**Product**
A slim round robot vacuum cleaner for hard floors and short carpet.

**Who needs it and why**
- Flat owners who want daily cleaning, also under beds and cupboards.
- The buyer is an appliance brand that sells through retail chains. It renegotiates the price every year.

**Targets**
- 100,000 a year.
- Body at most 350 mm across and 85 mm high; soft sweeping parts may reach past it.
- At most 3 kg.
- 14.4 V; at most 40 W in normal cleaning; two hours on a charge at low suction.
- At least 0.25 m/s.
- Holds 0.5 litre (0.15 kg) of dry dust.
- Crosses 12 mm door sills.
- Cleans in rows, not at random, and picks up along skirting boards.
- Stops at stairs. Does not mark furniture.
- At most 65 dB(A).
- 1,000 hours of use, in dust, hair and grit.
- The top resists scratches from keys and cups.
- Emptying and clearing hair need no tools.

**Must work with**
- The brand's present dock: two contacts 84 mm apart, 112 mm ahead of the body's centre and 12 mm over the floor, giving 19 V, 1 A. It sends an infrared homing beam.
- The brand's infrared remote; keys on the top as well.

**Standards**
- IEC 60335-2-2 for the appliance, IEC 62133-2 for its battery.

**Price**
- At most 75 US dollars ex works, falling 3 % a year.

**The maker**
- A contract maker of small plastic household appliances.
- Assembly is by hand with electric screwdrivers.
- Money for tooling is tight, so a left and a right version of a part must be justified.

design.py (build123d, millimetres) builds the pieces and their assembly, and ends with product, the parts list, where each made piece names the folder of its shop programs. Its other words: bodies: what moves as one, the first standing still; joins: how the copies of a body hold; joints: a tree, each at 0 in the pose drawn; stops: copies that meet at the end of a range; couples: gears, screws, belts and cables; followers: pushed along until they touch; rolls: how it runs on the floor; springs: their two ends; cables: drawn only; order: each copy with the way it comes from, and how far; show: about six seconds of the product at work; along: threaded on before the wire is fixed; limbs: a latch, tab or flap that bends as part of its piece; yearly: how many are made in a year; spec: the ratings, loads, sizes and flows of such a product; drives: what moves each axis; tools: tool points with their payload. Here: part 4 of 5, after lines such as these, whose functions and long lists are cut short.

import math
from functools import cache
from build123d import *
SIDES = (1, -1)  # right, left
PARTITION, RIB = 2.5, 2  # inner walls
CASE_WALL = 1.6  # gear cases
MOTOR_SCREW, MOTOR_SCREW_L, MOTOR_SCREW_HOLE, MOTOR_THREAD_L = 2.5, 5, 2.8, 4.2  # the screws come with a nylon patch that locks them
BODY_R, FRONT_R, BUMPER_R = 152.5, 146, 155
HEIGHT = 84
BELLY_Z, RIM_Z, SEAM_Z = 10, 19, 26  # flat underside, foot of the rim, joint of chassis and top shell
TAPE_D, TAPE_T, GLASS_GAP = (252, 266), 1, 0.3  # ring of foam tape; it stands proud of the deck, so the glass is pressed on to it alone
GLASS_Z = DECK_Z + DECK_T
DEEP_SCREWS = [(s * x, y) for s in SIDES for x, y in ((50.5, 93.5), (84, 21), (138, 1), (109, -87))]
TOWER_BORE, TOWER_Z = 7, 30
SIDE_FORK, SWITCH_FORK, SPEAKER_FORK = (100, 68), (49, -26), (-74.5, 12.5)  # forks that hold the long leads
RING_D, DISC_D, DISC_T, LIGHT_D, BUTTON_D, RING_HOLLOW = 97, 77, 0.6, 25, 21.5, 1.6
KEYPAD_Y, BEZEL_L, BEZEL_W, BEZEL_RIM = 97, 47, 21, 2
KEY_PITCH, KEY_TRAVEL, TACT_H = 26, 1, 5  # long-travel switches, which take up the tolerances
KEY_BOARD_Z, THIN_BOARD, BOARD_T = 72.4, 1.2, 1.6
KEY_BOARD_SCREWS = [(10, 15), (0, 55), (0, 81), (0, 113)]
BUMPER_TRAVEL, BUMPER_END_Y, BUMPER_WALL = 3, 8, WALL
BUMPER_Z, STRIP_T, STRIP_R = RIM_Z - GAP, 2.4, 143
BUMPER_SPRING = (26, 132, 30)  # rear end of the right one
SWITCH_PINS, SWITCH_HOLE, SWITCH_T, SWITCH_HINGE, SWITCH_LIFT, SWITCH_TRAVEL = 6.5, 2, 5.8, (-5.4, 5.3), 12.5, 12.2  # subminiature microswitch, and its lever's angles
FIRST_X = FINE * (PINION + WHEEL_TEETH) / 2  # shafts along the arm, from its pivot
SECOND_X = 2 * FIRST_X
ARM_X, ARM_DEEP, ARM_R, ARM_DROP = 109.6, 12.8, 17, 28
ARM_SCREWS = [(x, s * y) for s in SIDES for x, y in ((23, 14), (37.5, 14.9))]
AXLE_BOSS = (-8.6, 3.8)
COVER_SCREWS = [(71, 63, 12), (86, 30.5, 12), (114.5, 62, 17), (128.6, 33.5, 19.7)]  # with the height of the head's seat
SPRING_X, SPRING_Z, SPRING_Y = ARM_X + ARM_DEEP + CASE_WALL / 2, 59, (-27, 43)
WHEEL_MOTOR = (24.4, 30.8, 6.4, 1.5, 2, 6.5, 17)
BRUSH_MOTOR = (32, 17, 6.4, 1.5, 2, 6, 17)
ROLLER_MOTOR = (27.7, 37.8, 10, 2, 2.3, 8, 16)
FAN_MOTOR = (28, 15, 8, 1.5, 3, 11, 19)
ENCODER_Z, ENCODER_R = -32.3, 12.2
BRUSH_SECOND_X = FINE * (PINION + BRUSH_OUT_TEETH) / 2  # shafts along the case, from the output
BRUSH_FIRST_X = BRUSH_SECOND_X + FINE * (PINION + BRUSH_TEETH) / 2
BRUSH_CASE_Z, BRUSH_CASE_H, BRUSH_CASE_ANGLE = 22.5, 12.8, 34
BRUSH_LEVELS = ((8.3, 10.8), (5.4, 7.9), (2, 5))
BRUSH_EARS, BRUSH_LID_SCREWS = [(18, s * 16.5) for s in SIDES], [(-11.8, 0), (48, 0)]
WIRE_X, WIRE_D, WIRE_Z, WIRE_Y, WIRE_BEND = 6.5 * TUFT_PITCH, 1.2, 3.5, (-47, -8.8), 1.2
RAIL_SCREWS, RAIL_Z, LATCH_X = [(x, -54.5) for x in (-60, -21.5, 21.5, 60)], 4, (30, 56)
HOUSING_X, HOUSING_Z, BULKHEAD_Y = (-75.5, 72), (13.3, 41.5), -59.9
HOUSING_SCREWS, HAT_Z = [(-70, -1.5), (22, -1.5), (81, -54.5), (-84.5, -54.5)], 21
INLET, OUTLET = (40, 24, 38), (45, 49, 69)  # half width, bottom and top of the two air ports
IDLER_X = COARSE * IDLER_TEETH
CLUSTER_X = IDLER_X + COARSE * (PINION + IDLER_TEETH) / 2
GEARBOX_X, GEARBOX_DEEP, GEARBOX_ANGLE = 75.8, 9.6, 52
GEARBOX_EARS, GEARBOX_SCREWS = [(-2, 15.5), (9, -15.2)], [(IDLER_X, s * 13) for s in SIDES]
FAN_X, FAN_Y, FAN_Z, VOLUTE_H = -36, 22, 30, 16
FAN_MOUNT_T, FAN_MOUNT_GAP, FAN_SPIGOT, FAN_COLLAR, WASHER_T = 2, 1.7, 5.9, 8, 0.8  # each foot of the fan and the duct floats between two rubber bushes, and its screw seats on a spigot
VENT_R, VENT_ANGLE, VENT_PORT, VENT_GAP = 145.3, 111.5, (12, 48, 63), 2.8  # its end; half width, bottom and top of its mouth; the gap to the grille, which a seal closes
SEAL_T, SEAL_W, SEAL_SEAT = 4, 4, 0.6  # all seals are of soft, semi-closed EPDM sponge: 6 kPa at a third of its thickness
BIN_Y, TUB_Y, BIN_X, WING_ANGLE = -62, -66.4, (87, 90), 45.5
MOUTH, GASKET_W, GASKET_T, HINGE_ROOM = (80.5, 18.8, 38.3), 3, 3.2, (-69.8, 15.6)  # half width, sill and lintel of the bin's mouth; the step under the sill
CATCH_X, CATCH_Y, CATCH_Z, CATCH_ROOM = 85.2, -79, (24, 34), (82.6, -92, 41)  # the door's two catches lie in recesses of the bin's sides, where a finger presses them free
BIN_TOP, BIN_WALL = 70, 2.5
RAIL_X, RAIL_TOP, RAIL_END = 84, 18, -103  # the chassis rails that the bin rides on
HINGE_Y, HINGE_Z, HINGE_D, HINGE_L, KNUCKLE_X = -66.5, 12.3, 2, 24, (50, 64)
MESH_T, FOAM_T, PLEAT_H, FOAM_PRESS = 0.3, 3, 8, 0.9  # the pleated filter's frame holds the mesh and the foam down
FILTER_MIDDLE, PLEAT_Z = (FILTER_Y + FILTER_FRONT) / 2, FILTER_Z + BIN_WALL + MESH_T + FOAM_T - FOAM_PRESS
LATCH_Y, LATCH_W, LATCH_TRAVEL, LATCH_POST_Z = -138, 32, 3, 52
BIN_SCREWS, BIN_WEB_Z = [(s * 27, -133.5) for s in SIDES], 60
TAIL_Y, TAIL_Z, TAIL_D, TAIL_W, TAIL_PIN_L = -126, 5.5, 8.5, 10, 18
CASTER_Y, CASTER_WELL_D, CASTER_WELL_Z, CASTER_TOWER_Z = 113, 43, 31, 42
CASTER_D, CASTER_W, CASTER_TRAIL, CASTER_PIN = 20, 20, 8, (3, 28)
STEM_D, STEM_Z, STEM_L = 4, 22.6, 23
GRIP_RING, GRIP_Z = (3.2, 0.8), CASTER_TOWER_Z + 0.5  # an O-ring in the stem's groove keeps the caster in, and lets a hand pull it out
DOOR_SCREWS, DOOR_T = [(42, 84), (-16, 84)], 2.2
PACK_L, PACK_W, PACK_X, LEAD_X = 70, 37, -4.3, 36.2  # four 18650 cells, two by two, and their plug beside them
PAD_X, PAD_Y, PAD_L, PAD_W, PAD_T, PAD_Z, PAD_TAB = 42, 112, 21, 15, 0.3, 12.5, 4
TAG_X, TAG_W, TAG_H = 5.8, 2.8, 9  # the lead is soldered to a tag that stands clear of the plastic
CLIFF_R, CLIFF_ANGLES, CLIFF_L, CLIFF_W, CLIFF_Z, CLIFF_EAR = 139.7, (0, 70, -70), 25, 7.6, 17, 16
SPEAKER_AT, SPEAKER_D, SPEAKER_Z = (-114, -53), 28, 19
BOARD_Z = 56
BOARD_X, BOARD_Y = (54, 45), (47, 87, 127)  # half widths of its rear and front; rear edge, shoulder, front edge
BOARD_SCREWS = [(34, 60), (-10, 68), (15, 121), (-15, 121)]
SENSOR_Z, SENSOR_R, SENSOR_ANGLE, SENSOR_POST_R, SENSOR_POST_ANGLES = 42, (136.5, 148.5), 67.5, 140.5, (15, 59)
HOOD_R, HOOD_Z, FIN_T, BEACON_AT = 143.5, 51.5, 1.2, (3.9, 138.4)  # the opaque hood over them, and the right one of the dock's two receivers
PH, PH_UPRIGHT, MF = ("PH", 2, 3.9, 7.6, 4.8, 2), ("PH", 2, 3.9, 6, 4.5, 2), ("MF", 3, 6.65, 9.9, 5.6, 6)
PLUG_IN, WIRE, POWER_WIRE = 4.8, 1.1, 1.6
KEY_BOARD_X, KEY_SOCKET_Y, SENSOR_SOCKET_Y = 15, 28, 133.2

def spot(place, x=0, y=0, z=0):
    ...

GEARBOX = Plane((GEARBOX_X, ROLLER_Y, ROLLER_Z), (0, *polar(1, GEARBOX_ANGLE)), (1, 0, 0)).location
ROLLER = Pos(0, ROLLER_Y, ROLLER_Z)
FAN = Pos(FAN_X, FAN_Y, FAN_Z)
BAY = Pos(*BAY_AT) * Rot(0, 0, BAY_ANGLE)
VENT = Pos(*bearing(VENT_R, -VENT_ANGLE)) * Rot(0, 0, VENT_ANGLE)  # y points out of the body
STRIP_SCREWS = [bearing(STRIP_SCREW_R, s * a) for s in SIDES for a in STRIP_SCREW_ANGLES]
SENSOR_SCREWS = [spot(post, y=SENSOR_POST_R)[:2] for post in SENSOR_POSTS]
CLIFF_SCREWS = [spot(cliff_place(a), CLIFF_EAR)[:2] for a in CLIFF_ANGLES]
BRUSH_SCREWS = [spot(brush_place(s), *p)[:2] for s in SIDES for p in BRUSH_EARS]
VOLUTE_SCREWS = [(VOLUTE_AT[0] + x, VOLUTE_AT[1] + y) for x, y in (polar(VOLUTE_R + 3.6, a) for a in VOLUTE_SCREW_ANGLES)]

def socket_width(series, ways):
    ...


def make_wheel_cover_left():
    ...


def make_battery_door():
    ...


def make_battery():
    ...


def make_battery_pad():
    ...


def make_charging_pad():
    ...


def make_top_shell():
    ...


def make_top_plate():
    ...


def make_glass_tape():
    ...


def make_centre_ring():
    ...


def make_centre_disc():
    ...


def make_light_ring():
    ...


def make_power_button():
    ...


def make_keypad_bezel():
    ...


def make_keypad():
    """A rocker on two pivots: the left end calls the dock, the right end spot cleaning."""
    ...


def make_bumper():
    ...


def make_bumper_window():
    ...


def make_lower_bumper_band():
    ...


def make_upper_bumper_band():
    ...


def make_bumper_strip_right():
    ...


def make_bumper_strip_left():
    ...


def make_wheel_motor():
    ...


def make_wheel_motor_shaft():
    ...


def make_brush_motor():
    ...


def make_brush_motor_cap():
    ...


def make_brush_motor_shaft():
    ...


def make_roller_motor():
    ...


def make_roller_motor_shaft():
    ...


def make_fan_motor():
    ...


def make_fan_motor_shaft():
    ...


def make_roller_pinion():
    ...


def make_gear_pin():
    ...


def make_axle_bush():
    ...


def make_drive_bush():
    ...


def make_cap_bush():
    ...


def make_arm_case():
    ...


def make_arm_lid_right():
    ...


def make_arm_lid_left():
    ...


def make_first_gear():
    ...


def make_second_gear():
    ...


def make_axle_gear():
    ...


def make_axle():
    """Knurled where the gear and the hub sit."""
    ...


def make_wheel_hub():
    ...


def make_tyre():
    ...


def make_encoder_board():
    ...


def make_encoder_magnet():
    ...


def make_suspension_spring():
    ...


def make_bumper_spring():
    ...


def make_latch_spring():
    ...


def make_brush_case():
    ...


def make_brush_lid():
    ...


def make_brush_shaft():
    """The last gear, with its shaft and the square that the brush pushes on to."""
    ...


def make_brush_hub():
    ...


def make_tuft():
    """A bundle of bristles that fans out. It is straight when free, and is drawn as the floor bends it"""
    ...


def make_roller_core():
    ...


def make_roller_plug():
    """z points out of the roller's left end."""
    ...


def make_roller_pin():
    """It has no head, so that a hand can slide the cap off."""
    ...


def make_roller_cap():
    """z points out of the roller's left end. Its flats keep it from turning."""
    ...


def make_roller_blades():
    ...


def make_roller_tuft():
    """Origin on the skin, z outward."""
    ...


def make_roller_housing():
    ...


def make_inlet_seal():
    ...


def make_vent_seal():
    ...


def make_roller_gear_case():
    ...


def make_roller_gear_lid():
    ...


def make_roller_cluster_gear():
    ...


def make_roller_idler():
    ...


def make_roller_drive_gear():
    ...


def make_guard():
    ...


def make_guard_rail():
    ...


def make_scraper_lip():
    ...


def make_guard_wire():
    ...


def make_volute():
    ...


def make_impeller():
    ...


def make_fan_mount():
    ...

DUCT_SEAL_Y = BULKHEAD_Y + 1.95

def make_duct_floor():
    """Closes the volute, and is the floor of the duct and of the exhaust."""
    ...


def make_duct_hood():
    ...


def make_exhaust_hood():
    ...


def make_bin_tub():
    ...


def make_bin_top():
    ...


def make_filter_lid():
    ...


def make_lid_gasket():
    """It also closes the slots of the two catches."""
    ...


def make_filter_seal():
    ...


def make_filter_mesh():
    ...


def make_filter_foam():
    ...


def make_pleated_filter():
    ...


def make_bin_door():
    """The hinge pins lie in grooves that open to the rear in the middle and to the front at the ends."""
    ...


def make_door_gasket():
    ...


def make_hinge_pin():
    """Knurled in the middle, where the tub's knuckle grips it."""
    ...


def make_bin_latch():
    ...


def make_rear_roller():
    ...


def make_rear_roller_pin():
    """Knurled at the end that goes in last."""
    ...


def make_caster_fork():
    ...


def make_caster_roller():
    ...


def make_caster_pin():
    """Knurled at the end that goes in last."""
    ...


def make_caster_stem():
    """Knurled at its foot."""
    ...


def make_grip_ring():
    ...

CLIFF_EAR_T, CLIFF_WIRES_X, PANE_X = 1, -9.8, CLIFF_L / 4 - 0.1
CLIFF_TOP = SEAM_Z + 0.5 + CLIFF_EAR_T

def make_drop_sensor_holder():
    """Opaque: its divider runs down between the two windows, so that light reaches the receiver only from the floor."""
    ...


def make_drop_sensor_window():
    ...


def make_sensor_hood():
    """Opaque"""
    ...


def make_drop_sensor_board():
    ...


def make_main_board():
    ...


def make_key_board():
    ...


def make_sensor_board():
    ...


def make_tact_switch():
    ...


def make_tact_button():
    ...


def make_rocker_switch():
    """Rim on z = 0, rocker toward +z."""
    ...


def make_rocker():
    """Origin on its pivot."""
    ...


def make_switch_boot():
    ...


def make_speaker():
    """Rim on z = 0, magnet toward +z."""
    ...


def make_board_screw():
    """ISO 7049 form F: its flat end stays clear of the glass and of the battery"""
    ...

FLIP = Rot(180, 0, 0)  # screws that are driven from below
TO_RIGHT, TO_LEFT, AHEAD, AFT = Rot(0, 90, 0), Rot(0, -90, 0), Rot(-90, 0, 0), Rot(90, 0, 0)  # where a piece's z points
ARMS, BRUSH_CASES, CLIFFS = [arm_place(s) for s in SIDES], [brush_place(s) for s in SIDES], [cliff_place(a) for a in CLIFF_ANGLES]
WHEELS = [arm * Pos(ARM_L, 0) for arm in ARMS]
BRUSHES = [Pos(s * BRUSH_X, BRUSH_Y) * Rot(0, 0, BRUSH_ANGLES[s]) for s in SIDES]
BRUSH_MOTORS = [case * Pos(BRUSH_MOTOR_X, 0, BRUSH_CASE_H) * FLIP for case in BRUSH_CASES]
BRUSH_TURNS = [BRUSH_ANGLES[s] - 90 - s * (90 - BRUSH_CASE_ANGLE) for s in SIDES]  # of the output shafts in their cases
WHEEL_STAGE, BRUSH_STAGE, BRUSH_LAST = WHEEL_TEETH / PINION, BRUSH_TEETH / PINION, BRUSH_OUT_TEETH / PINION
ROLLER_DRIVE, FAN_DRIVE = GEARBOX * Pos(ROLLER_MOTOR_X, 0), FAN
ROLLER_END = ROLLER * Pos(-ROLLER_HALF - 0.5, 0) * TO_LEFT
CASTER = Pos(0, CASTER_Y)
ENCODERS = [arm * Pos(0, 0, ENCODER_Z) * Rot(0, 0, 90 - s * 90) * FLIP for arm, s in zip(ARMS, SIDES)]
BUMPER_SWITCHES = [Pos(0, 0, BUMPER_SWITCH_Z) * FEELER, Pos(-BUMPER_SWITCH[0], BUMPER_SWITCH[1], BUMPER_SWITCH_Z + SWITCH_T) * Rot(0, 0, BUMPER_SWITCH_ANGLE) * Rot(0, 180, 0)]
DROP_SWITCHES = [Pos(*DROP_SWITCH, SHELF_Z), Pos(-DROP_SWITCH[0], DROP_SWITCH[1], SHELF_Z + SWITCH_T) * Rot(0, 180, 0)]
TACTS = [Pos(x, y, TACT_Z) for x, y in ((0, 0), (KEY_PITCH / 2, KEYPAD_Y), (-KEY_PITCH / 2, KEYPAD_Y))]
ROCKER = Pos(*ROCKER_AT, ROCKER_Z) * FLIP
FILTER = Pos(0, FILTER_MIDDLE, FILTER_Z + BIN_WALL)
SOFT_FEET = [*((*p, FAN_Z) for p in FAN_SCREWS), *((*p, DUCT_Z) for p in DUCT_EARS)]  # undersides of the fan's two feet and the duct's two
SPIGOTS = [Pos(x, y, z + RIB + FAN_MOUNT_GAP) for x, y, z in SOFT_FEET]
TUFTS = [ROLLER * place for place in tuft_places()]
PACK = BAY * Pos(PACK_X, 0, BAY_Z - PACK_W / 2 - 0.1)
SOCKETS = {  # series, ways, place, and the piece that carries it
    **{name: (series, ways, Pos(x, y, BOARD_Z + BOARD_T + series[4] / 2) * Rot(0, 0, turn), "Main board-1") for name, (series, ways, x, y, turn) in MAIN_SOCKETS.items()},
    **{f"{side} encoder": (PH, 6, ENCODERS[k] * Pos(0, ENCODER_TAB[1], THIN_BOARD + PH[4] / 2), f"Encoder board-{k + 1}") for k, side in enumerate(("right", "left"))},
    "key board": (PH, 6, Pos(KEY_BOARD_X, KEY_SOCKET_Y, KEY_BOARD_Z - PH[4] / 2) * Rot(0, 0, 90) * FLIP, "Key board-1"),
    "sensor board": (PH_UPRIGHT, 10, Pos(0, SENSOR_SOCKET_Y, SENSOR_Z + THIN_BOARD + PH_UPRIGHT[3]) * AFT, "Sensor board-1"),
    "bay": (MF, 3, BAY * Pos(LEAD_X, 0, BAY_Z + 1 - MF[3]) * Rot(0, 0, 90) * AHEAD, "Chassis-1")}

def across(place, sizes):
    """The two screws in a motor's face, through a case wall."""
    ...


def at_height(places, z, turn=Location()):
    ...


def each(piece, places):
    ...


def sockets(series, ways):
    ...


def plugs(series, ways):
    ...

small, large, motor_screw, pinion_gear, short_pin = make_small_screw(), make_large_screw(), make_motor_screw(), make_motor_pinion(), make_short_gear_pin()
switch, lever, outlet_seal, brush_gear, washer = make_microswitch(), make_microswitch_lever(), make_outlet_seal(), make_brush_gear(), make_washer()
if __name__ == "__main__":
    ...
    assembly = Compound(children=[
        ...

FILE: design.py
        make_wheel_cover_left(),  # Left wheel cover-1
        *each(small, [Pos(s * x, y, z) * FLIP for s in SIDES for x, y, z in COVER_SCREWS]),  # Cover screw
        make_battery_door(),  # Battery door-1
        *each(small, at_height(DOOR_SCREWS, BELLY_Z + 1, FLIP)),  # Door screw
        PACK * make_battery(),  # Battery-1
        BAY * Pos(PACK_X, 0, BELLY_Z + DOOR_T) * make_battery_pad(),  # Battery pad-1
        *each(make_charging_pad(), [Pos(s * PAD_X, PAD_Y, PAD_Z - PAD_T) for s in SIDES]),  # Charging pad
        ROCKER * make_rocker_switch(),  # Power switch-1
        ROCKER * Pos(0, 0, 1) * Rot(0, 10, 0) * make_rocker(),  # Power switch rocker-1
        ROCKER * make_switch_boot(),  # Switch boot-1
        Pos(*SPEAKER_AT, SPEAKER_Z) * make_speaker(),  # Speaker-1
        *each(make_drop_sensor_holder(), CLIFFS),  # Drop sensor holder
        *each(make_drop_sensor_window(), [c * Rot(0, 0, turn) * Pos(PANE_X, 0, CLIFF_Z) for c in CLIFFS for turn in (0, 180)]),  # Drop sensor window
        *each(make_drop_sensor_board(), [c * Pos(0, 0, CLIFF_TOP + THIN_BOARD) * FLIP for c in CLIFFS]),  # Drop sensor board
        *each(small, at_height(CLIFF_SCREWS, CLIFF_TOP + THIN_BOARD)),  # Drop sensor screw
        Pos(0, 0, BOARD_Z) * make_main_board(),  # Main board-1
        *each(make_board_screw(), at_height(BOARD_SCREWS, BOARD_Z + BOARD_T)),  # Main board screw
        Pos(0, 0, SENSOR_Z) * make_sensor_board(),  # Sensor board-1
        make_sensor_hood(),  # Sensor hood-1
        *each(small, at_height(SENSOR_SCREWS, SENSOR_Z + THIN_BOARD + FIN_T)),  # Sensor board screw
        # Top
        make_top_shell(),  # Top shell-1
        *each(large, at_height(DEEP_SCREWS, TOWER_Z - RIB, FLIP)),  # Shell screw
        Pos(0, 0, GLASS_Z - TAPE_T) * make_glass_tape(),  # Glass tape-1
        Pos(0, 0, GLASS_Z) * make_top_plate(),  # Top plate-1
        Pos(0, 0, GLASS_Z) * make_centre_ring(),  # Centre ring-1
        Pos(0, 0, HEIGHT - DISC_T) * make_centre_disc(),  # Centre disc-1
        Pos(0, 0, GLASS_Z) * make_light_ring(),  # Light ring-1
        Pos(0, 0, GLASS_Z) * make_power_button(),  # Power button-1
        Pos(0, KEYPAD_Y, GLASS_Z) * make_keypad_bezel(),  # Keypad bezel-1
        Pos(0, KEYPAD_Y, GLASS_Z) * make_keypad(),  # Keypad-1
        Pos(0, 0, KEY_BOARD_Z) * make_key_board(),  # Key board-1
        *each(make_board_screw(), at_height(KEY_BOARD_SCREWS, KEY_BOARD_Z, FLIP)),  # Key board screw
        *each(make_tact_switch(), TACTS),  # Key switch
        *each(make_tact_button(), TACTS),  # Key switch button
        # Bumper
        make_bumper(),  # Bumper-1
        make_bumper_window(),  # Bumper window-1
        make_lower_bumper_band(),  # Lower bumper band-1
        make_upper_bumper_band(),  # Upper bumper band-1
        make_bumper_strip_right(),  # Right bumper strip-1
        make_bumper_strip_left(),  # Left bumper strip-1
        *each(small, at_height(STRIP_SCREWS, BUMPER_Z - STRIP_T + 1.1, FLIP)),  # Strip screw
        *each(make_bumper_spring(), [Pos(s * BUMPER_SPRING[0], *BUMPER_SPRING[1:]) * AHEAD for s in SIDES]),  # Bumper spring
        *each(switch, BUMPER_SWITCHES),  # Bumper switch
        *each(lever, [p * Pos(*SWITCH_HINGE) for p in BUMPER_SWITCHES]),  # Bumper switch lever
        # Wheel modules
        *each(make_arm_case(), ARMS),  # Arm case
        ARMS[0] * make_arm_lid_right(),  # Right arm lid-1
        ARMS[1] * make_arm_lid_left(),  # Left arm lid-1
        *each(small, [arm * Pos(*p, ARM_DEEP + CASE_WALL) for arm in ARMS for p in ARM_SCREWS]),  # Arm screw
        *each(make_wheel_motor(), ARMS),  # Wheel motor
        *each(make_wheel_motor_shaft(), ARMS),  # Wheel motor shaft
        *each(motor_screw, [p for arm in ARMS for p in across(arm, WHEEL_MOTOR)]),  # Wheel motor screw
        *each(pinion_gear, [arm * Pos(0, 0, 1.8) for arm in ARMS]),  # Wheel pinion
        *each(make_first_gear(), [arm * Pos(FIRST_X, 0) for arm in ARMS]),  # First gear
        *each(make_second_gear(), [arm * Pos(SECOND_X, 0) for arm in ARMS]),  # Second gear
        *each(make_gear_pin(), [arm * Pos(x, 0, 0.2) for arm in ARMS for x in (FIRST_X, SECOND_X)]),  # Wheel gear pin
        *each(make_axle_gear(), WHEELS),  # Axle gear
        *each(make_axle(), WHEELS),  # Axle
        *each(make_axle_bush(), [w * Pos(0, 0, z) for w in WHEELS for z in (AXLE_BOSS[0], AXLE_BOSS[1] - 4)]),  # Axle bush
        *each(make_wheel_hub(), WHEELS),  # Wheel hub
        *each(make_tyre(), WHEELS),  # Tyre
        *each(make_encoder_board(), ENCODERS),  # Encoder board
        *each(make_encoder_magnet(), [arm * Pos(0, 0, ENCODER_Z - 5.6) for arm in ARMS]),  # Encoder magnet
        *each(make_suspension_spring(), [Pos(s * SPRING_X, SPRING_Y[0], SPRING_Z) * AHEAD for s in SIDES]),  # Suspension spring
        *each(switch, DROP_SWITCHES),  # Wheel drop switch
        *each(lever, [p * Pos(*SWITCH_HINGE) for p in DROP_SWITCHES]),  # Wheel drop switch lever
        # Side brushes
        *each(make_brush_case(), BRUSH_CASES),  # Brush gear case
        *each(make_brush_lid(), BRUSH_CASES),  # Brush gear lid
        *each(small, [case * Pos(*p) * FLIP for case in BRUSH_CASES for p in BRUSH_LID_SCREWS]),  # Brush lid screw
        *each(small, at_height(BRUSH_SCREWS, BRUSH_CASE_Z + BRUSH_CASE_H)),  # Brush drive screw
        *each(make_brush_motor(), BRUSH_MOTORS),  # Brush motor
        *each(make_brush_motor_cap(), BRUSH_MOTORS),  # Brush motor cap
        *each(make_brush_motor_shaft(), BRUSH_MOTORS),  # Brush motor shaft
        *each(motor_screw, [p for motor in BRUSH_MOTORS for p in across(motor, BRUSH_MOTOR)]),  # Brush motor screw
        *each(pinion_gear, [m * Pos(0, 0, 1.8) * Rot(0, 0, a * BRUSH_LAST * BRUSH_STAGE ** 2) for m, a in zip(BRUSH_MOTORS, BRUSH_TURNS)]),  # Brush pinion
        *each(brush_gear, [c * Pos(x, 0, z) * Rot(0, 0, a * BRUSH_LAST * k) * FLIP for c, a in zip(BRUSH_CASES, BRUSH_TURNS) for x, z, k in ((BRUSH_FIRST_X, BRUSH_LEVELS[0][1], BRUSH_STAGE), (BRUSH_SECOND_X, BRUSH_LEVELS[1][1], -1))]),  # Brush gear
        *each(short_pin, [c * Pos(x, 0, -0.4) for c in BRUSH_CASES for x in (BRUSH_FIRST_X, BRUSH_SECOND_X)]),  # Brush gear pin
        *each(make_brush_shaft(), [c * Rot(0, 0, a) for c, a in zip(BRUSH_CASES, BRUSH_TURNS)]),  # Brush shaft
        *each(make_brush_hub(), BRUSHES),  # Brush hub
        *each(make_tuft(), [b * Rot(0, 0, 120 * k) for b in BRUSHES for k in range(3)]),  # Bristle tuft
        # Main roller, its housing, drive and guard
        make_roller_housing(),  # Roller housing-1
        *each(large, at_height(HOUSING_SCREWS, HAT_Z + RIB)),  # Housing screw
        Pos(0, BULKHEAD_Y + SEAL_SEAT, (INLET[1] + INLET[2]) / 2) * AFT * make_inlet_seal(),  # Inlet seal-1
        *each(outlet_seal, [Pos(0, y, (OUTLET[1] + OUTLET[2]) / 2) * AFT for y in (BULKHEAD_Y + SEAL_SEAT, DUCT_SEAL_Y + SEAL_T)]),  # Outlet seal
        GEARBOX * make_roller_gear_case(),  # Roller gear case-1
        GEARBOX * make_roller_gear_lid(),  # Roller gear lid-1
        *each(small, [GEARBOX * Pos(*p, GEARBOX_DEEP + CASE_WALL) for p in GEARBOX_SCREWS]),  # Roller lid screw
        *each(small, [GEARBOX * Pos(*p, CASE_WALL) for p in GEARBOX_EARS]),  # Roller drive screw
        ROLLER_DRIVE * make_roller_motor(),  # Roller motor-1
        ROLLER_DRIVE * make_roller_motor_shaft(),  # Roller motor shaft-1
        *each(motor_screw, across(ROLLER_DRIVE, ROLLER_MOTOR)),  # Roller motor screw
        ROLLER_DRIVE * Pos(0, 0, 2.2) * make_roller_pinion(),  # Roller pinion-1
        GEARBOX * Pos(CLUSTER_X, 0) * make_roller_cluster_gear(),  # Roller cluster gear-1
        GEARBOX * Pos(IDLER_X, 0) * make_roller_idler(),  # Roller idler-1
        GEARBOX * make_roller_drive_gear(),  # Roller drive gear-1
        *each(short_pin, [GEARBOX * Pos(x, 0) for x in (IDLER_X, CLUSTER_X)]),  # Roller gear pin
        GEARBOX * Pos(0, 0, -5.6) * make_drive_bush(),  # Drive bush-1
        ROLLER * make_roller_core(),  # Roller core-1
        ROLLER * make_roller_blades(),  # Roller blades-1
        *each(make_roller_tuft(), TUFTS),  # Roller tuft
        ROLLER_END * make_roller_plug(),  # Roller plug-1
        ROLLER_END * Pos(0, 0, -6) * make_roller_pin(),  # Roller pin-1
        ROLLER_END * Pos(0, 0, 4.2) * make_roller_cap(),  # Roller cap-1
        ROLLER_END * Pos(0, 0, 4.2) * make_cap_bush(),  # Cap bush-1
        make_guard(),  # Roller guard-1
        make_guard_rail(),  # Guard rail-1
        *each(small, at_height(RAIL_SCREWS, RAIL_Z + 1, FLIP)),  # Rail screw
        *each(make_scraper_lip(), [Pos(2 * WIRE_X * k + 0.4 * k, 0) for k in (-1, 0, 1)]),  # Scraper lip
        *each(make_guard_wire(), [Pos(s * WIRE_X, 0) for s in SIDES]),  # Guard wire
        # Fan
        FAN * make_volute(),  # Fan volute-1
        FAN * make_fan_motor(),  # Fan motor-1
        FAN * make_fan_motor_shaft(),  # Fan motor shaft-1
        *each(motor_screw, across(FAN, FAN_MOTOR)),  # Fan motor screw
        FAN * make_impeller(),  # Impeller-1
        *each(make_fan_mount(), [*(Pos(x, y, z - FAN_MOUNT_GAP) for x, y, z in SOFT_FEET), *(top * FLIP for top in SPIGOTS)]),  # Fan mount
        *each(washer, SPIGOTS),  # Fan washer
        *each(large, [top * Pos(0, 0, WASHER_T) for top in SPIGOTS]),  # Fan screw
        make_duct_floor(),  # Duct floor-1
        make_duct_hood(),  # Duct hood-1
        make_exhaust_hood(),  # Exhaust hood-1
        VENT * Pos(0, 0, (VENT_PORT[1] + VENT_PORT[2]) / 2) * AHEAD * make_vent_seal(),  # Vent seal-1
        *each(small, [FAN * Pos(*p, VOLUTE_H + RIB) for p in VOLUTE_SCREWS]),  # Duct screw
        # Caster
        CASTER * make_caster_fork(),  # Caster fork-1
        CASTER * Pos(0, -CASTER_TRAIL, CASTER_D / 2) * TO_RIGHT * make_caster_roller(),  # Caster roller-1
        CASTER * Pos(-CASTER_PIN[1] / 2, -CASTER_TRAIL, CASTER_D / 2) * TO_RIGHT * make_caster_pin(),  # Caster pin-1
        CASTER * Pos(0, 0, STEM_Z) * make_caster_stem(),  # Caster stem-1
        CASTER * Pos(0, 0, GRIP_Z) * make_grip_ring(),  # Grip ring-1
        # Bin
        make_bin_tub(),  # Bin tub-1
        make_bin_top(),  # Bin top-1
        *each(small, at_height(BIN_SCREWS, BIN_WEB_Z + 0.6, FLIP)),  # Bin screw
        make_bin_door(),  # Bin door-1
        Pos(0, BIN_Y - BIN_WALL, (MOUTH[1] + MOUTH[2]) / 2) * AFT * make_door_gasket(),  # Door gasket-1
        *each(make_hinge_pin(), [Pos(s * sum(KNUCKLE_X) / 2 - HINGE_L / 2, HINGE_Y, HINGE_Z) * TO_RIGHT for s in SIDES]),  # Hinge pin
        FILTER * make_filter_mesh(),  # Filter mesh-1
        FILTER * Pos(0, 0, MESH_T) * make_filter_foam(),  # Filter foam-1
        Pos(0, FILTER_MIDDLE, PLEAT_Z) * make_pleated_filter(),  # Pleated filter-1
        Pos(0, FILTER_MIDDLE, PLEAT_Z + 2.5) * make_filter_seal(),  # Filter seal-1
        Pos(0, FILTER_MIDDLE, BIN_TOP) * make_lid_gasket(),  # Lid gasket-1
        make_filter_lid(),  # Filter lid-1
        make_bin_latch(),  # Bin latch-1
        Pos(0, LATCH_Y, LATCH_POST_Z) * make_latch_spring(),  # Latch spring-1
        Pos(0, LATCH_Y, LATCH_POST_Z - WASHER_T) * washer,  # Latch washer-1
        Pos(0, LATCH_Y, LATCH_POST_Z - WASHER_T) * FLIP * large,  # Latch screw-1

        Pos(0, TAIL_Y, TAIL_Z) * TO_RIGHT * make_rear_roller(),  # Rear roller-1
        Pos(-TAIL_PIN_L / 2, TAIL_Y, TAIL_Z) * TO_RIGHT * make_rear_roller_pin(),  # Rear roller pin-1
        # Sockets and plugs
        *sockets(PH, 2),  # Socket PH2
        *plugs(PH, 2),  # Plug PH2
        *sockets(PH, 4),  # Socket PH4
        *plugs(PH, 4),  # Plug PH4
        *sockets(PH, 5),  # Socket PH5
        *plugs(PH, 5),  # Plug PH5
        *sockets(PH, 6),  # Socket PH6
        *plugs(PH, 6),  # Plug PH6
        *sockets(PH, 10),  # Socket PH10
        *plugs(PH, 10),  # Plug PH10
        *sockets(MF, 2),  # Socket MF2
        *plugs(MF, 2),  # Plug MF2
        *sockets(MF, 3),  # Socket MF3
        *plugs(MF, 3),  # Plug MF3
        *sockets(PH_UPRIGHT, 10),  # Upright socket PH10
    ])


# The product

X, Y, Z = (1, 0, 0), (0, 1, 0), (0, 0, 1)
LEFT, BACK, DOWN = (-1, 0, 0), (0, -1, 0), (0, 0, -1)
HANDS = [(1, 1, "right"), (2, -1, "left")]  # number of the copy, side, name
BLACK, GLOSS, SMOKE = "#232325 plastic", "#0b0b0c plastic", "clear #5d7f96 plastic"


def made(name, material, finish, folder=None, **more):
    return {name: {"folder": folder or name.lower().replace(" ", "_"), "material": material, "finish": finish, **more}}


def bought(names, article, **more):
    return {name: {"bought": article, **more} for name in names.split(", ")}


def motor(name, article, sizes, grams):
    threads = [{"male": False, "d": MOTOR_SCREW, "pitch": 0.45, "from": [0, s * sizes[6] / 2, 0], "to": [0, s * sizes[6] / 2, -MOTOR_THREAD_L]} for s in SIDES]
    return {**bought(name, article, material="steel", finish="zinc steel", grams=grams, threads=threads), **bought(f"{name} shaft", article, material="steel", finish="steel", grams=round(sizes[4] ** 2 * (sizes[1] + sizes[5]) / 160, 1))}


def copies(name, count, group=1):
    """The names of count copies; group picks the second or third run of them."""
    return [f"{name}-{(group - 1) * count + k + 1}" for k in range(count)]


def put(names, way=None, travel=None, **more):
    return {"put": [names] if isinstance(names, str) else names, **({"from": way, "travel": travel} if way else {}), **more}


def hinge(name, on, at, axis, **more):
    return {"name": name, "type": "hinge", "on": on, "moves": name, "at": at, "axis": axis, **more}


def slide(name, on, at, axis, travel, **more):
    return {"name": name, "type": "slide", "on": on, "moves": name, "at": at, "axis": axis, "range": [0, travel], **more}


def mesh(follows, drive, ratio, *between):
    return {"follows": follows, "drive": drive, "ratio": -ratio, "between": between}


def sorted_box(*corners):
    return [[pick(values) for values in zip(*corners)] for pick in (min, max)]


def way(place, x=0, y=0, z=0):
    return tuple(round(b - a, 3) for a, b in zip(spot(place), spot(place, x, y, z)))


def connector(name, piece):
    """The copy that is the socket or the plug of a connection."""
    title = lambda series, ways, *_: f"{'Upright socket' if piece == 'socket' and series == PH_UPRIGHT else piece.title()} {series[0]}{ways}"
    alike = [other for other in SOCKETS if title(*SOCKETS[other]) == title(*SOCKETS[name])]
    return f"{title(*SOCKETS[name])}-{alike.index(name) + 1}"


def plug_in(name):
    return put(connector(name, "plug"), way(SOCKETS[name][2], y=1), PLUG_IN + 1)


def wheel_module(n, s, side):
    out, inward = (s, 0, 0), (-s, 0, 0)
    return [{"group": f"{side} wheel", "steps": [put(f"Wheel hub-{n}"), put(f"Tyre-{n}", in_place="poured")]},
            {"group": f"{side} encoder", "steps": [put(f"Encoder board-{n}"), put(connector(f"{side} encoder", "socket"), inward, 5)]},
            {"group": f"{side} wheel module", "steps": [
                put(f"Arm case-{n}"), put(f"Axle bush-{2 * n - 1}", inward, 20), put([f"Axle bush-{2 * n}", *copies("Wheel gear pin", 2, n)], out, 25),
                put([f"Wheel motor-{n}", f"Wheel motor shaft-{n}"], inward, 30), put([*copies("Wheel motor screw", 2, n), f"Wheel pinion-{n}"], out, 25),
                *(put(f"{piece}-{n}", out, 40) for piece in ("First gear", "Second gear", "Axle gear", "Axle")), put(f"@{side} wheel", inward, 25),
                put(f"{side.title()} arm lid-1", out, 20), put(copies("Arm screw", 4, n), out, 15), put(f"@{side} encoder", inward, 15), put(f"Encoder magnet-{n}", inward, 15)]},
            put(f"@{side} wheel module", DOWN, 75), put(f"{side.title()} wheel cover-1", DOWN, 45), put(copies("Cover screw", 4, n), DOWN, 25),
            put([f"Wheel drop switch-{n}", f"Wheel drop switch lever-{n}"], Z, 25), put(f"Suspension spring-{n}", Z, 25)]


def brush_drive(n, s, side):
    return [{"group": f"{side} brush motor", "steps": [put(f"Brush gear case-{n}"), put([f"Brush motor-{n}", f"Brush motor cap-{n}", f"Brush motor shaft-{n}"], Z, 20), put([*copies("Brush motor screw", 2, n), f"Brush pinion-{n}"], DOWN, 20)]},
            {"group": f"{side} brush drive", "steps": [put(f"Brush gear lid-{n}"), put(copies("Brush gear pin", 2, n), Z, 20), put(f"Brush shaft-{n}", Z, 35), put(f"Brush gear-{2 * n}", Z, 20), put(f"Brush gear-{2 * n - 1}", Z, 20),
                                                       put(f"@{side} brush motor", Z, 20), put(copies("Brush lid screw", 2, n), DOWN, 15)]},
            put(f"@{side} brush drive", Z, 70), put(copies("Brush drive screw", 2, n), Z, 40)]


def side_brush(n, s, side):
    return [{"group": f"{side} brush", "steps": [put(copies("Bristle tuft", 3, n)), put(f"Brush hub-{n}", in_place="poured")]}, put(f"@{side} brush", DOWN, 25)]


MICROSWITCH, TACT = "lever microswitch, 12.8 x 6.5 x 5.8, 1 A, operating position 6.4 +-0.5", "long-travel tact switch SMD, 6 square, 5 high, 1 mm, 1.6 N"
ROCKER_SWITCH, BRUSH_MOTOR_NAME = "rocker switch KCD1-101, 21 x 15, on-off, 6 A", "brushed DC motor 500, 12 V, 5600 rpm, with knurled shaft and suppression capacitor"
KEY_TILT = round(math.degrees(math.atan(KEY_TRAVEL / (KEY_PITCH / 2 + 1.3))), 2)
CATCH_BEND = 4  # degrees, which free the bin's door
SERIES = {"PH": ("JST PH", 2, "white"), "MF": ("Molex Micro-Fit 3.0", 7, "black")}  # name, amperes, colour


# Wiring

def run(d, colour, *corners, last="chassis"):
    """A cable along a line of corners, each rounded as widely as its legs allow. last: the body that carries its end."""
    points = [Vector(c) for c in corners]
    legs = [b - a for a, b in zip(points, points[1:])]
    room = [leg.length * (0.95 if k in (0, len(legs) - 1) else 0.48) for k, leg in enumerate(legs)]
    through = [(points[0], legs[0])]
    for k, corner in enumerate(points[1:-1]):
        reach = min(room[k], room[k + 1], 14)
        through += [(corner - legs[k].normalized() * reach, legs[k]), (corner + legs[k + 1].normalized() * reach, legs[k + 1])]
    through.append((points[-1], legs[-1]))
    return {"d": d, "finish": f"{colour} plastic", "through": [[last if k >= len(through) - 2 else "chassis", [round(v, 2) for v in at], [round(v, 3) for v in along.normalized()]] for k, (at, along) in enumerate(through)]}


def out_of(name, lead, pin=None):
    """The first leg of a cable: from a plug's back, at one pin or amid them all."""
    series, ways, place, _ = SOCKETS[name]
    x = 0 if pin is None else series[1] * ((ways + 1) / 2 - pin) * (-1 if series == MF else 1)  # the two series count from opposite ends
    return spot(place, x, series[5]), spot(place, x, series[5] + lead)


def into(place, at, along, lead):
    """The last leg of a cable: to a terminal of the piece at place, which points along."""
    return spot(place, *(a + lead * b for a, b in zip(at, along))), spot(place, *at)


def loom(name, pins, lead, corners, ends, colours, d=WIRE, beside=(1, 1, 1), **more):
    """Wires side by side, from pins of a plug to their terminals. beside: the step from wire to wire, in diameters."""
    return [run(d, colours[k % len(colours)], *out_of(name, lead, pin), *(Vector(c) + Vector(beside) * d * ((len(pins) - 1) / 2 - k) for c in corners), *end, **more) for k, (pin, end) in enumerate(zip(pins, ends))]


def to_plug(name, lead, pins):
    return [out_of(name, lead, pin)[::-1] for pin in pins]


def drop_sensor_ends(place, lead):
    """The pads IR, GND and DROP of the board, which lies face down."""
    return [into(place * FLIP, (CLIFF_WIRES_X, y, -CLIFF_TOP - THIN_BOARD), DOWN, lead) for y in (2, 0, -2)]


def switch_ends(place, lead):
    return [into(place, (x, -5, SWITCH_T / 2), BACK, lead) for x in (-5.08, 0)]


POWER, SIGNAL, FLAT, PACK_LEAD, THREE_CORES = ("red", "black"), ("white", "black"), ("red", *["light grey"] * 9), ("red", "yellow", "black"), ("red", "black", "orange")
SIX, TEN = range(1, 7), range(1, 11)
PAD_TAG = (TAG_X, (PAD_T - PAD_W) / 2, PAD_Z - PAD_T + TAG_H)


def side_cables(n, s, side):
    mirrored = lambda *corners: [(s * x, y, z) for x, y, z in corners]
    sensor_pins, switch_pins = ((3, 4, 5), (2, 1)) if s > 0 else ((3, 2, 1), (4, 5))
    through_fork = lambda z: ((SIDE_FORK[0], SIDE_FORK[1] + 12, z), (SIDE_FORK[0], SIDE_FORK[1] - 12, z))
    return [*loom(f"{side} wheel", SIX, 16, mirrored((90, 62, 58), (90, 47, 63)), to_plug(f"{side} encoder", 8, SIX), FLAT, beside=(-0.8, 0, 0.7 * s), last=f"{side} arm"),  # a bight, which leaves 25 of slack when the arm has dropped
            *loom(f"{side} brush", (1, 2), 6, [], [[spot(BRUSH_MOTORS[n - 1], 0, k * 10, -BRUSH_MOTOR[1] - 5.2)] for k in (s, -s)], POWER),  # crossed on the left, which turns the other way
            *loom(f"{side} side", switch_pins, 14, mirrored(*through_fork(55.5), (106, 44, 62.5)), [into(DROP_SWITCHES[n - 1], (x, -4, SWITCH_T / 2 + 0.6 * s), (0, 0, s), 9) for x in (0, -5.08)], SIGNAL, beside=(0, 0, 1)),
            *loom(f"{side} side", sensor_pins, 14, mirrored(*through_fork(59.5), (128, 58, 59.5)), drop_sensor_ends(CLIFFS[n], 24), THREE_CORES, beside=(0, 0, 1))]


CABLES = [
    *(cable for hand in HANDS for cable in side_cables(*hand)),
    *loom("battery", (3, 2, 1), 9, [], [[spot(SOCKETS["bay"][2], k * MF[1], -MF[3])] for k in (1, 0, -1)], PACK_LEAD, POWER_WIRE),
    *(run(POWER_WIRE, colour, *out_of("bay", 17.5 - 2 * k, pin), *(spot(BAY, LEAD_X + 1.5, -15.5 + 2 * k, z) for z in (17.5 + 2 * k, 36 - 2 * k)), spot(BAY, PACK_X + PACK_L / 2, -15.5 + 2 * k, 36 - 2 * k))
      for k, (pin, colour) in enumerate(zip((1, 2, 3), PACK_LEAD[::-1]))),  # the loop lets the pack hang outside its bay while it is plugged in
    *loom("switch", (2, 1), 8, [(26, 9, 58), (28, 8, 42), (30, -8, 36), (36, -20, 43), (62, -32, 45), (82, -42, 46)], [into(ROCKER, (x, 0, -20), DOWN, 12) for x in (0, 7)], ("red",), POWER_WIRE),
    *loom("roller", (1, 2), 6, [(17, 30, 57), (19, 10, 57)], [into(ROLLER_DRIVE, (0, k * ROLLER_MOTOR[0] * 0.38, -ROLLER_MOTOR[1] - 3.5), DOWN, 9) for k in SIDES], POWER),
    *loom("fan", (1, 2, 3, 4), 10, [(2, 22, 42)], [into(FAN, (FAN_MOTOR[0] / 2 + 4, y, 4 - FAN_MOTOR[1]), X, 18) for y in (-3, -1, 1, 3)], (*POWER, "blue", "yellow"), beside=(-0.7, -0.7, 0)),
    *loom("keys", SIX, 6, [(4.5, 33, 55.5), (6, 19, 54.6), *((53.5 + 7.7 * k, 19, z) for k, ends in enumerate(((54.6, 29), (29, 54), (54, 29), (29, 70))) for z in ends), (52, 19, 70)],
          to_plug("key board", 14, SIX), FLAT, beside=(-0.2, 1, 0)),  # folded, and long enough to lay the top shell beside the chassis
    *loom("sensors", TEN, SENSOR_SOCKET_Y - BOARD_Y[2] - PH[5], [], [out_of("sensor board", 1, pin)[:1] for pin in TEN], FLAT),
    *loom("nose", (3, 4, 5), 4.5, [(24, 133.5, 51), (20, 127, 44), (4, 130, 39.5)], drop_sensor_ends(CLIFFS[0], 8), THREE_CORES, beside=(0.7, 0, -0.7)),
    *loom("nose", (2, 1), 4.5, [(30, 133.5, 51), (29, 114, 46)], switch_ends(BUMPER_SWITCHES[0], 12), SIGNAL),
    *loom("left bumper", (1, 2), 4.5, [(-31, 133.5, 51), (-31, 114, 46)], switch_ends(BUMPER_SWITCHES[1], 12), SIGNAL),
    run(WIRE, "red", *out_of("pads", 4.5, 1), (-22, 133.5, 51), (-16, 126, 48), (20, 126, 48), (26, 106, 40), *into(Pos(PAD_X, PAD_Y), PAD_TAG, Z, 12)),
    run(WIRE, "black", *out_of("pads", 4.5, 2), (-24, 133.5, 51), (-26, 106, 42), *into(Pos(-PAD_X, PAD_Y), PAD_TAG, Z, 12)),
    *loom("speaker", (1, 2), 8, [(-66, 52, 27.9), (-68, 20, 27.9), (-81, 5, 27.9), (-81, -44, 27.9), (-96, -47, 38)], [into(Pos(*SPEAKER_AT), (8.8, k * 1.5, SPEAKER_Z + 3.2), Z, 16) for k in SIDES], POWER, beside=(0, 0, 1)),
]


product = {
    "name": "Round robot vacuum cleaner",
    "yearly": 100000,
    "pieces": {
        **made("Chassis", "ABS", BLACK), **made("Right wheel cover", "ABS", BLACK), **made("Left wheel cover", "ABS", BLACK), **made("Battery door", "ABS", BLACK),
        **made("Battery pad", "foam", "black foam"), **made("Charging pad", "brass C260", "nickel", set=True), **made("Switch boot", "silicone", "clear"),
        **made("Drop sensor holder", "ABS", BLACK), **made("Sensor hood", "ABS", BLACK), **made("Drop sensor window", "PC", "#2a262c plastic"), **made("Drop sensor board", "FR4", "green"), **made("Main board", "FR4", "green"), **made("Sensor board", "FR4", "green"),
        **made("Key board", "FR4", "green"), **made("Encoder board", "FR4", "green"),
        **made("Top shell", "ABS", GLOSS), **made("Glass tape", "foam", "black foam"), **made("Centre ring", "ABS", "#38383a plastic"), **made("Centre disc", "aluminium 5052-H32", "aluminium"), **made("Light ring", "PC", "#5560e8 plastic"),
        **made("Power button", "PC", "#18181a plastic"), **made("Keypad bezel", "ABS", "chrome"), **made("Keypad", "PC", GLOSS),
        **made("Bumper", "ABS", GLOSS), **made("Bumper window", "PC", "#1c1418 plastic"), **made("Lower bumper band", "TPU", "#5a5c5f rubber"), **made("Upper bumper band", "TPU", "#5a5c5f rubber"), **made("Right bumper strip", "ABS", BLACK), **made("Left bumper strip", "ABS", BLACK),
        **made("Bumper spring", "stainless steel 304", "stainless steel"), **made("Suspension spring", "spring steel", "zinc steel"), **made("Latch spring", "stainless steel 304", "stainless steel"),
        **made("Arm case", "ABS", GLOSS), **made("Right arm lid", "ABS", GLOSS), **made("Left arm lid", "ABS", GLOSS),
        **made("Wheel pinion", "PA6", "white plastic", "motor_pinion"), **made("Brush pinion", "PA6", "white plastic", "motor_pinion"),
        **made("First gear", "acetal (POM)", "white plastic"), **made("Second gear", "PA6", "#e6dfc4 plastic"), **made("Axle gear", "acetal (POM)", "white plastic"),
        **made("Axle", "cold-heading steel C10C", "zinc steel"), **made("Wheel hub", "ABS", BLACK), **made("Tyre", "TPE", "#3e3f42 rubber"),
        **made("Brush gear case", "ABS", GLOSS), **made("Brush gear lid", "acetal (POM)", GLOSS), **made("Brush gear", "acetal (POM)", "white plastic"), **made("Brush shaft", "PA6", "white plastic"),
        **made("Brush hub", "TPU", "#b9bcbc plastic"),
        **made("Roller housing", "ABS", GLOSS), **made("Inlet seal", "foam", "grey foam"), **made("Outlet seal", "foam", "grey foam"),
        **made("Roller gear case", "ABS", BLACK), **made("Roller gear lid", "PA6", BLACK), **made("Roller pinion", "PA6", "white plastic"), **made("Roller cluster gear", "acetal (POM)", "white plastic"),
        **made("Roller idler", "PA6", "#d9cf9a plastic"), **made("Roller drive gear", "acetal (POM)", "#d9cf9a plastic"),
        **made("Roller core", "ABS", "#55575a plastic"), **made("Roller blades", "TPE", "#6c6f73 rubber"), **made("Roller pin", "cold-heading steel C10C", "zinc steel"), **made("Roller plug", "ABS", BLACK), **made("Roller cap", "ABS", BLACK),
        **made("Roller guard", "ABS", "#2c2d30 plastic"), **made("Guard rail", "ABS", "#2c2d30 plastic"), **made("Scraper lip", "rubber EPDM", "#2a2a2c rubber"), **made("Guard wire", "stainless steel 304", "stainless steel", set=True),
        **made("Fan volute", "ABS", "#5a5e6c plastic"), **made("Impeller", "PA6-GF30", BLACK), **made("Fan mount", "rubber NR", "black rubber"),
        **made("Duct floor", "ABS", "#5a5e6c plastic"), **made("Duct hood", "ABS", "#5a5e6c plastic"), **made("Exhaust hood", "ABS", "#5a5e6c plastic"), **made("Vent seal", "foam", "grey foam"),
        **made("Caster fork", "acetal (POM)", GLOSS), **made("Caster roller", "PA6", BLACK), **made("Caster stem", "cold-heading steel C10C", "zinc steel"), **made("Caster pin", "cold-heading steel C10C", "zinc steel"),
        **made("Bin tub", "PC", SMOKE), **made("Bin top", "PC", SMOKE), **made("Bin door", "PC", SMOKE), **made("Filter lid", "PC", SMOKE), **made("Bin latch", "ABS", "#5f9bab plastic"),
        **made("Hinge pin", "cold-heading steel C10C", "zinc steel"), **made("Rear roller pin", "cold-heading steel C10C", "zinc steel"), **made("Door gasket", "foam", "#5f9bab foam"), **made("Filter mesh", "fabric", "light grey fabric"), **made("Filter foam", "foam", "black foam"), **made("Rear roller", "acetal (POM)", BLACK),
        **made("Filter seal", "foam", "black foam"), **made("Lid gasket", "foam", "black foam"),
        **bought("Top plate", "toughened glass 288 x 4, cut to drawing and printed from behind", material="glass", finish="#5b5d5e paint", grams=566),
        **bought("Battery", "lithium-ion battery pack 14.4 V 3.2 Ah, four 10 A 18650 cells with 8 A protection board, fuse and thermistor", material="lithium-ion cells", finish="#7fc241 plastic", grams=210),
        **motor("Wheel motor", "brushed DC motor 370, 12 V, 6000 rpm, with knurled shaft, rear shaft for the encoder and suppression capacitor", WHEEL_MOTOR, 56),
        **motor("Brush motor", BRUSH_MOTOR_NAME, BRUSH_MOTOR, 44), **bought("Brush motor cap", BRUSH_MOTOR_NAME, material="pa6", finish="#f0b81c plastic", grams=3),
        **motor("Roller motor", "brushed DC motor 385, 12 V, 9500 rpm, with knurled shaft and suppression capacitor", ROLLER_MOTOR, 80),
        **motor("Fan motor", "brushless fan motor 14.4 V 18 W, 18000 rpm, with knurled shaft, driver, speed input and Hall tachometer", FAN_MOTOR, 48),
        **bought("Encoder magnet", "encoder ring magnet 13 x 2.5, bonded ferrite, 12 poles", material="ferrite", finish="dark grey", grams=1.2),
        **bought("Power switch", ROCKER_SWITCH, material="pa66", finish="black plastic", grams=2.8), **bought("Power switch rocker", ROCKER_SWITCH, material="pa66", finish="#c0303a plastic", grams=0.9),
        **bought("Bumper switch, Wheel drop switch", MICROSWITCH, material="pbt", finish="black plastic", grams=0.5),
        **bought("Bumper switch lever, Wheel drop switch lever", MICROSWITCH, material="stainless steel 301", finish="stainless steel", grams=0.1),
        **bought("Key switch", TACT, material="pa6", finish="black plastic", grams=0.25), **bought("Key switch button", TACT, material="pom", finish="grey plastic", grams=0.03),
        **bought("Speaker", "film-cone speaker 28 across, 8 ohm, 0.5 W", material="zinc steel", finish="zinc steel", grams=5.5),
        **bought("Bristle tuft", "tuft of nylon bristles, 57 long", material="nylon bristles", finish="#3b3f44 plastic", grams=0.4, flexible=True),
        **bought("Roller tuft", "tuft of nylon bristles, 13 long, with its staple", material="nylon bristles", finish="#0e0e0e plastic", grams=0.05),
        **bought("Pleated filter", "pleated E11 filter in its frame, 119.5 x 35 x 8", material="polyester", finish="white", grams=11),
        **bought("Axle bush", "sintered bronze bush 4 x 8 x 4", material="sintered bronze", finish="bronze", grams=1),
        **bought("Drive bush", "sintered bronze bush 10 x 14 x 5", material="sintered bronze", finish="bronze", grams=2.5),
        **bought("Cap bush", "sintered bronze bush 3 x 6 x 4", material="sintered bronze", finish="bronze", grams=0.6),
        **bought("Wheel gear pin", "ISO2338 2x14"), **bought("Brush gear pin, Roller gear pin", "ISO2338 2x12"),
        **bought("Grip ring", "ORING 3.2x0.8"), **bought("Latch washer, Fan washer", "large washer M3, ISO 7093, 3.2 x 9 x 0.8", material="steel", finish="zinc steel", grams=0.35),
        **bought("Cover screw, Door screw, Strip screw, Rail screw, Arm screw", "TAPPING 2.2x6.5", finish="blackened steel"),
        **bought("Drop sensor screw, Sensor board screw, Brush lid screw, Brush drive screw, Roller lid screw, Roller drive screw, Duct screw, Bin screw", "TAPPING 2.2x6.5"),
        **bought("Main board screw, Key board screw", "TAPPING 2.2x6.5 flat-ended (ISO 7049 form F)"),
        **bought("Shell screw", "TAPPING 2.9x9.5", finish="blackened steel"), **bought("Housing screw, Fan screw, Latch screw", "TAPPING 2.9x9.5"),
        **bought("Wheel motor screw, Brush motor screw, Roller motor screw, Fan motor screw", "ISO7045 M2.5x5"),
        **{connector(name, piece)[:-2]: {"bought": f"{SERIES[series[0]][0]} {piece}, {ways}-way{', top entry' * (piece == 'socket' and series == PH_UPRIGHT)}, {SERIES[series[0]][1]} A", "material": "pa66", "finish": f"{SERIES[series[0]][2]} plastic",
                                         "grams": round(socket_width(series, ways) * series[4] / 130, 2)} for name, (series, ways, *_) in SOCKETS.items() for piece in ("socket", "plug")},
    },
    "bodies": {
        "chassis": ["Chassis-1"],
        **{name: parts for n, s, side in HANDS for name, parts in {
            f"{side} arm": [f"Arm case-{n}", f"{side.title()} arm lid-1", f"Wheel motor-{n}", f"Encoder board-{n}", connector(f"{side} encoder", "socket"), connector(f"{side} encoder", "plug"), *copies("Arm screw", 4, n), *copies("Wheel motor screw", 2, n), *copies("Wheel gear pin", 2, n), *copies("Axle bush", 2, n)],
            f"{side} wheel": [f"Wheel hub-{n}", f"Tyre-{n}", f"Axle-{n}", f"Axle gear-{n}"],
            f"{side} second gear": [f"Second gear-{n}"], f"{side} first gear": [f"First gear-{n}"],
            f"{side} wheel rotor": [f"Wheel motor shaft-{n}", f"Wheel pinion-{n}", f"Encoder magnet-{n}"],
            f"{side} brush": [f"Brush shaft-{n}", f"Brush hub-{n}", *copies("Bristle tuft", 3, n)],
            f"{side} second brush gear": [f"Brush gear-{2 * n}"], f"{side} first brush gear": [f"Brush gear-{2 * n - 1}"],
            f"{side} brush rotor": [f"Brush motor shaft-{n}", f"Brush pinion-{n}"],
            f"{side} drop lever": [f"Wheel drop switch lever-{n}"], f"{side} bumper lever": [f"Bumper switch lever-{n}"], f"{side} key": [f"Key switch button-{n + 1}"]}.items()},
        "roller": ["Roller core-1", "Roller plug-1", "Roller pin-1", "Roller drive gear-1", "Roller blades-1", *copies("Roller tuft", len(TUFTS))],
        "idler": ["Roller idler-1"], "cluster gear": ["Roller cluster gear-1"], "roller rotor": ["Roller motor shaft-1", "Roller pinion-1"],
        "fan": ["Impeller-1", "Fan motor shaft-1"],
        "caster": ["Caster fork-1", "Caster stem-1", "Grip ring-1", "Caster pin-1"], "caster roller": ["Caster roller-1"],
        "bumper": ["Bumper-1", "Bumper window-1", "Lower bumper band-1", "Upper bumper band-1", "Right bumper strip-1", "Left bumper strip-1", *copies("Strip screw", 8)],
        "bin": ["Bin tub-1", "Bin top-1", *copies("Hinge pin", 2), "Filter mesh-1", "Filter foam-1", "Pleated filter-1", "Filter seal-1", "Lid gasket-1", "Filter lid-1", "Latch washer-1", "Latch screw-1", "Latch spring-1", "Rear roller pin-1", *copies("Bin screw", 2)],
        "bin door": ["Bin door-1", "Door gasket-1"], "bin latch": ["Bin latch-1"], "rear roller": ["Rear roller-1"],
        "power button": ["Power button-1"], "power key": ["Key switch button-1"], "keypad": ["Keypad-1"], "rocker": ["Power switch rocker-1"],
    },
    "joins": [
        *([a, b, how] for n, s, side in HANDS for a, b, how in (
            *((c, f"Arm case-{n}", "press") for c in copies("Wheel gear pin", 2, n) + copies("Axle bush", 2, n)), *((c, f"Brush gear lid-{n}", "press") for c in copies("Brush gear pin", 2, n)),
            (f"Wheel pinion-{n}", f"Wheel motor shaft-{n}", "press"), (f"Encoder magnet-{n}", f"Wheel motor shaft-{n}", "glue"), (f"Encoder board-{n}", f"Wheel motor-{n}", "solder"),
            (f"Axle gear-{n}", f"Axle-{n}", "press"), (f"Wheel hub-{n}", f"Axle-{n}", "press"), (f"Tyre-{n}", f"Wheel hub-{n}", "overmould"),
            (f"Brush pinion-{n}", f"Brush motor shaft-{n}", "press"), *((f"Brush hub-{n}", c, "overmould") for c in copies("Bristle tuft", 3, n)),
            (f"Brush hub-{n}", f"Brush shaft-{n}", "snap"),  # a hand pushes the soft hub over the barbs, and pulls it off again
            (f"Bumper switch-{n}", "Chassis-1", "press"), (f"Wheel drop switch-{n}", "Chassis-1", "press"),
            (f"Charging pad-{n}", "Chassis-1", "stake"), (f"Guard wire-{n}", "Roller guard-1", "stake"), (f"Roller gear pin-{n}", "Roller gear case-1", "press"))),
        ["Battery pad-1", "Battery door-1", "glue"], ["Power switch-1", "Chassis-1", "snap"], ["Switch boot-1", "Power switch-1", "press"], ["Speaker-1", "Chassis-1", "glue"],
        *([c, "Top shell-1", "glue"] for c in ("Glass tape-1", "Centre ring-1", "Keypad bezel-1")), ["Top plate-1", "Glass tape-1", "glue"], ["Centre disc-1", "Centre ring-1", "glue"], ["Light ring-1", "Centre ring-1", "glue"],
        *([c, "Key board-1", "solder"] for c in copies("Key switch", 3)), ["Bumper window-1", "Bumper-1", "glue"], ["Lower bumper band-1", "Bumper-1", "glue"], ["Upper bumper band-1", "Bumper-1", "glue"], *([c, f"Drop sensor holder-{n}", "glue"] for n in (1, 2, 3) for c in copies("Drop sensor window", 2, n)),
        *([c, "Roller housing-1", "glue"] for c in ("Inlet seal-1", *copies("Outlet seal", 2))), ["Drive bush-1", "Roller gear case-1", "press"], ["Roller pinion-1", "Roller motor shaft-1", "press"],
        ["Roller blades-1", "Roller core-1", "overmould"], *([c, "Roller core-1", "press"] for c in copies("Roller tuft", len(TUFTS))),
        ["Roller plug-1", "Roller core-1", "glue"], ["Roller pin-1", "Roller plug-1", "press"], ["Cap bush-1", "Roller cap-1", "press"],
        ["Guard rail-1", "Roller housing-1", "snap"], ["Roller guard-1", "Chassis-1", "snap"], *([c, "Roller guard-1", "glue"] for c in copies("Scraper lip", 3)), ["Impeller-1", "Fan motor shaft-1", "press"],
        ["Duct hood-1", "Duct floor-1", "weld"], ["Exhaust hood-1", "Duct floor-1", "weld"], ["Vent seal-1", "Exhaust hood-1", "glue"],
        ["Caster pin-1", "Caster fork-1", "press"], ["Caster stem-1", "Caster fork-1", "press"],
        ["Bin top-1", "Bin tub-1", "weld"], *([c, "Bin tub-1", "press"] for c in (*copies("Hinge pin", 2), "Rear roller pin-1")), ["Filter lid-1", "Bin top-1", "snap"], ["Door gasket-1", "Bin door-1", "glue"],
        ["Filter seal-1", "Pleated filter-1", "glue"], ["Lid gasket-1", "Bin top-1", "glue"],
        # Each plug is held by its contacts and a friction lock, and pulls out by hand; the bay's socket has its leads soldered on before it is glued in
        *(join for name, (*_, carrier) in SOCKETS.items() for join in ([connector(name, "socket"), carrier, "solder" if "board" in carrier else "glue"], [connector(name, "plug"), connector(name, "socket"), "press"])),
    ],
    "joints": [  # gears, their pins, the arms' pivots and the caster's stem are greased
        *(joint for n, s, side in HANDS for joint in (
            hinge(f"{side} arm", "chassis", spot(ARMS[n - 1], 0, 0, -8), X, range=[0, ARM_DROP], lifted=True, after={f"{side} brush": -s * 40}),
            hinge(f"{side} wheel", f"{side} arm", spot(WHEELS[n - 1]), LEFT),
            hinge(f"{side} second gear", f"{side} arm", spot(ARMS[n - 1], SECOND_X, 0, 8), LEFT),
            hinge(f"{side} first gear", f"{side} arm", spot(ARMS[n - 1], FIRST_X, 0, 5), LEFT),
            hinge(f"{side} wheel rotor", f"{side} arm", spot(ARMS[n - 1]), LEFT),
            hinge(f"{side} brush", "chassis", spot(BRUSH_CASES[n - 1]), (0, 0, s)),
            hinge(f"{side} second brush gear", "chassis", spot(BRUSH_CASES[n - 1], BRUSH_SECOND_X, 0, 5), (0, 0, s)),
            hinge(f"{side} first brush gear", "chassis", spot(BRUSH_CASES[n - 1], BRUSH_FIRST_X, 0, 8), (0, 0, s)),
            hinge(f"{side} brush rotor", "chassis", spot(BRUSH_MOTORS[n - 1]), (0, 0, s)),
            hinge(f"{side} drop lever", "chassis", spot(DROP_SWITCHES[n - 1], *SWITCH_HINGE, SWITCH_T / 2), way(DROP_SWITCHES[n - 1], z=-1), range=[0, SWITCH_TRAVEL]),
            hinge(f"{side} bumper lever", "chassis", spot(BUMPER_SWITCHES[n - 1], *SWITCH_HINGE, SWITCH_T / 2), way(BUMPER_SWITCHES[n - 1], z=-1), range=[0, SWITCH_TRAVEL]),
            slide(f"{side} key", "chassis", spot(TACTS[n], z=3), DOWN, KEY_TRAVEL))),
        hinge("roller", "chassis", spot(ROLLER), LEFT), hinge("idler", "chassis", spot(GEARBOX, IDLER_X, 0, 7), LEFT),
        hinge("cluster gear", "chassis", spot(GEARBOX, CLUSTER_X, 0, 5), LEFT), hinge("roller rotor", "chassis", spot(ROLLER_DRIVE), LEFT),
        hinge("fan", "chassis", spot(FAN), DOWN),
        hinge("caster", "chassis", (0, CASTER_Y, CASTER_WELL_Z + 5), Z), hinge("caster roller", "caster", (0, CASTER_Y - CASTER_TRAIL, CASTER_D / 2), LEFT),
        slide("bumper", "chassis", (0, FRONT_R, SEAM_Z), BACK, BUMPER_TRAVEL),  # it floats: a knock on a flank slides it out of its vees, aft and across, on to that side's switch; only its way aft is a joint
        slide("bin", "chassis", (0, -90, RAIL_TOP), BACK, 100, comes_out=True, after={"bin latch": LATCH_TRAVEL}, holds_by=["Bin latch-1", "Top shell-1"]),
        hinge("bin door", "bin", (0, HINGE_Y, HINGE_Z), LEFT, range=[0, 105], after={"bin latch": LATCH_TRAVEL, "bin": 100, "right catch": CATCH_BEND, "left catch": CATCH_BEND}, holds_by=["Bin door-1", "Bin tub-1"]),
        slide("bin latch", "bin", (0, LATCH_Y, BIN_TOP - 1), DOWN, LATCH_TRAVEL), hinge("rear roller", "bin", (0, TAIL_Y, TAIL_Z), LEFT),
        slide("power button", "chassis", (0, 0, GLASS_Z + 2), DOWN, KEY_TRAVEL), slide("power key", "chassis", spot(TACTS[0], z=3), DOWN, KEY_TRAVEL),
        hinge("keypad", "chassis", (0, KEYPAD_Y, GLASS_Z), Y, range=[-KEY_TILT, KEY_TILT]),
        hinge("rocker", "chassis", spot(ROCKER, z=1), Y, range=[0, 20], holds_by=["Power switch rocker-1", "Power switch-1"]),
    ],
    "limbs": [{"name": f"{side} catch", "of": "Bin door-1", "box": sorted_box((s * CATCH_ROOM[0], CATCH_ROOM[1], CATCH_Z[0] - 1), (s * BIN_X[0], BIN_Y - BIN_WALL - 0.5, CATCH_Z[1] + 1)),
               "at": (s * (CATCH_X - 0.65), BIN_Y - BIN_WALL - 0.5, sum(CATCH_Z) / 2), "axis": (0, 0, -s), "range": [0, CATCH_BEND]} for n, s, side in HANDS],
    "stops": [
        *({"joint": f"{side} arm", "at": at, "between": [f"Arm case-{n}", stop]} for n, s, side in HANDS for at, stop in ((0, "Chassis-1"), (ARM_DROP, f"{side.title()} wheel cover-1"))),
        *({"joint": "bumper", "at": at, "between": ["Bumper-1", "Chassis-1"]} for at in (0, BUMPER_TRAVEL)),
        {"joint": "bin", "at": 0, "between": ["Bin tub-1", "Chassis-1"]},
        {"joint": "bin latch", "at": 0, "between": ["Bin latch-1", "Bin top-1"]}, {"joint": "bin latch", "at": LATCH_TRAVEL, "between": ["Bin latch-1", "Bin tub-1"]},
    ],
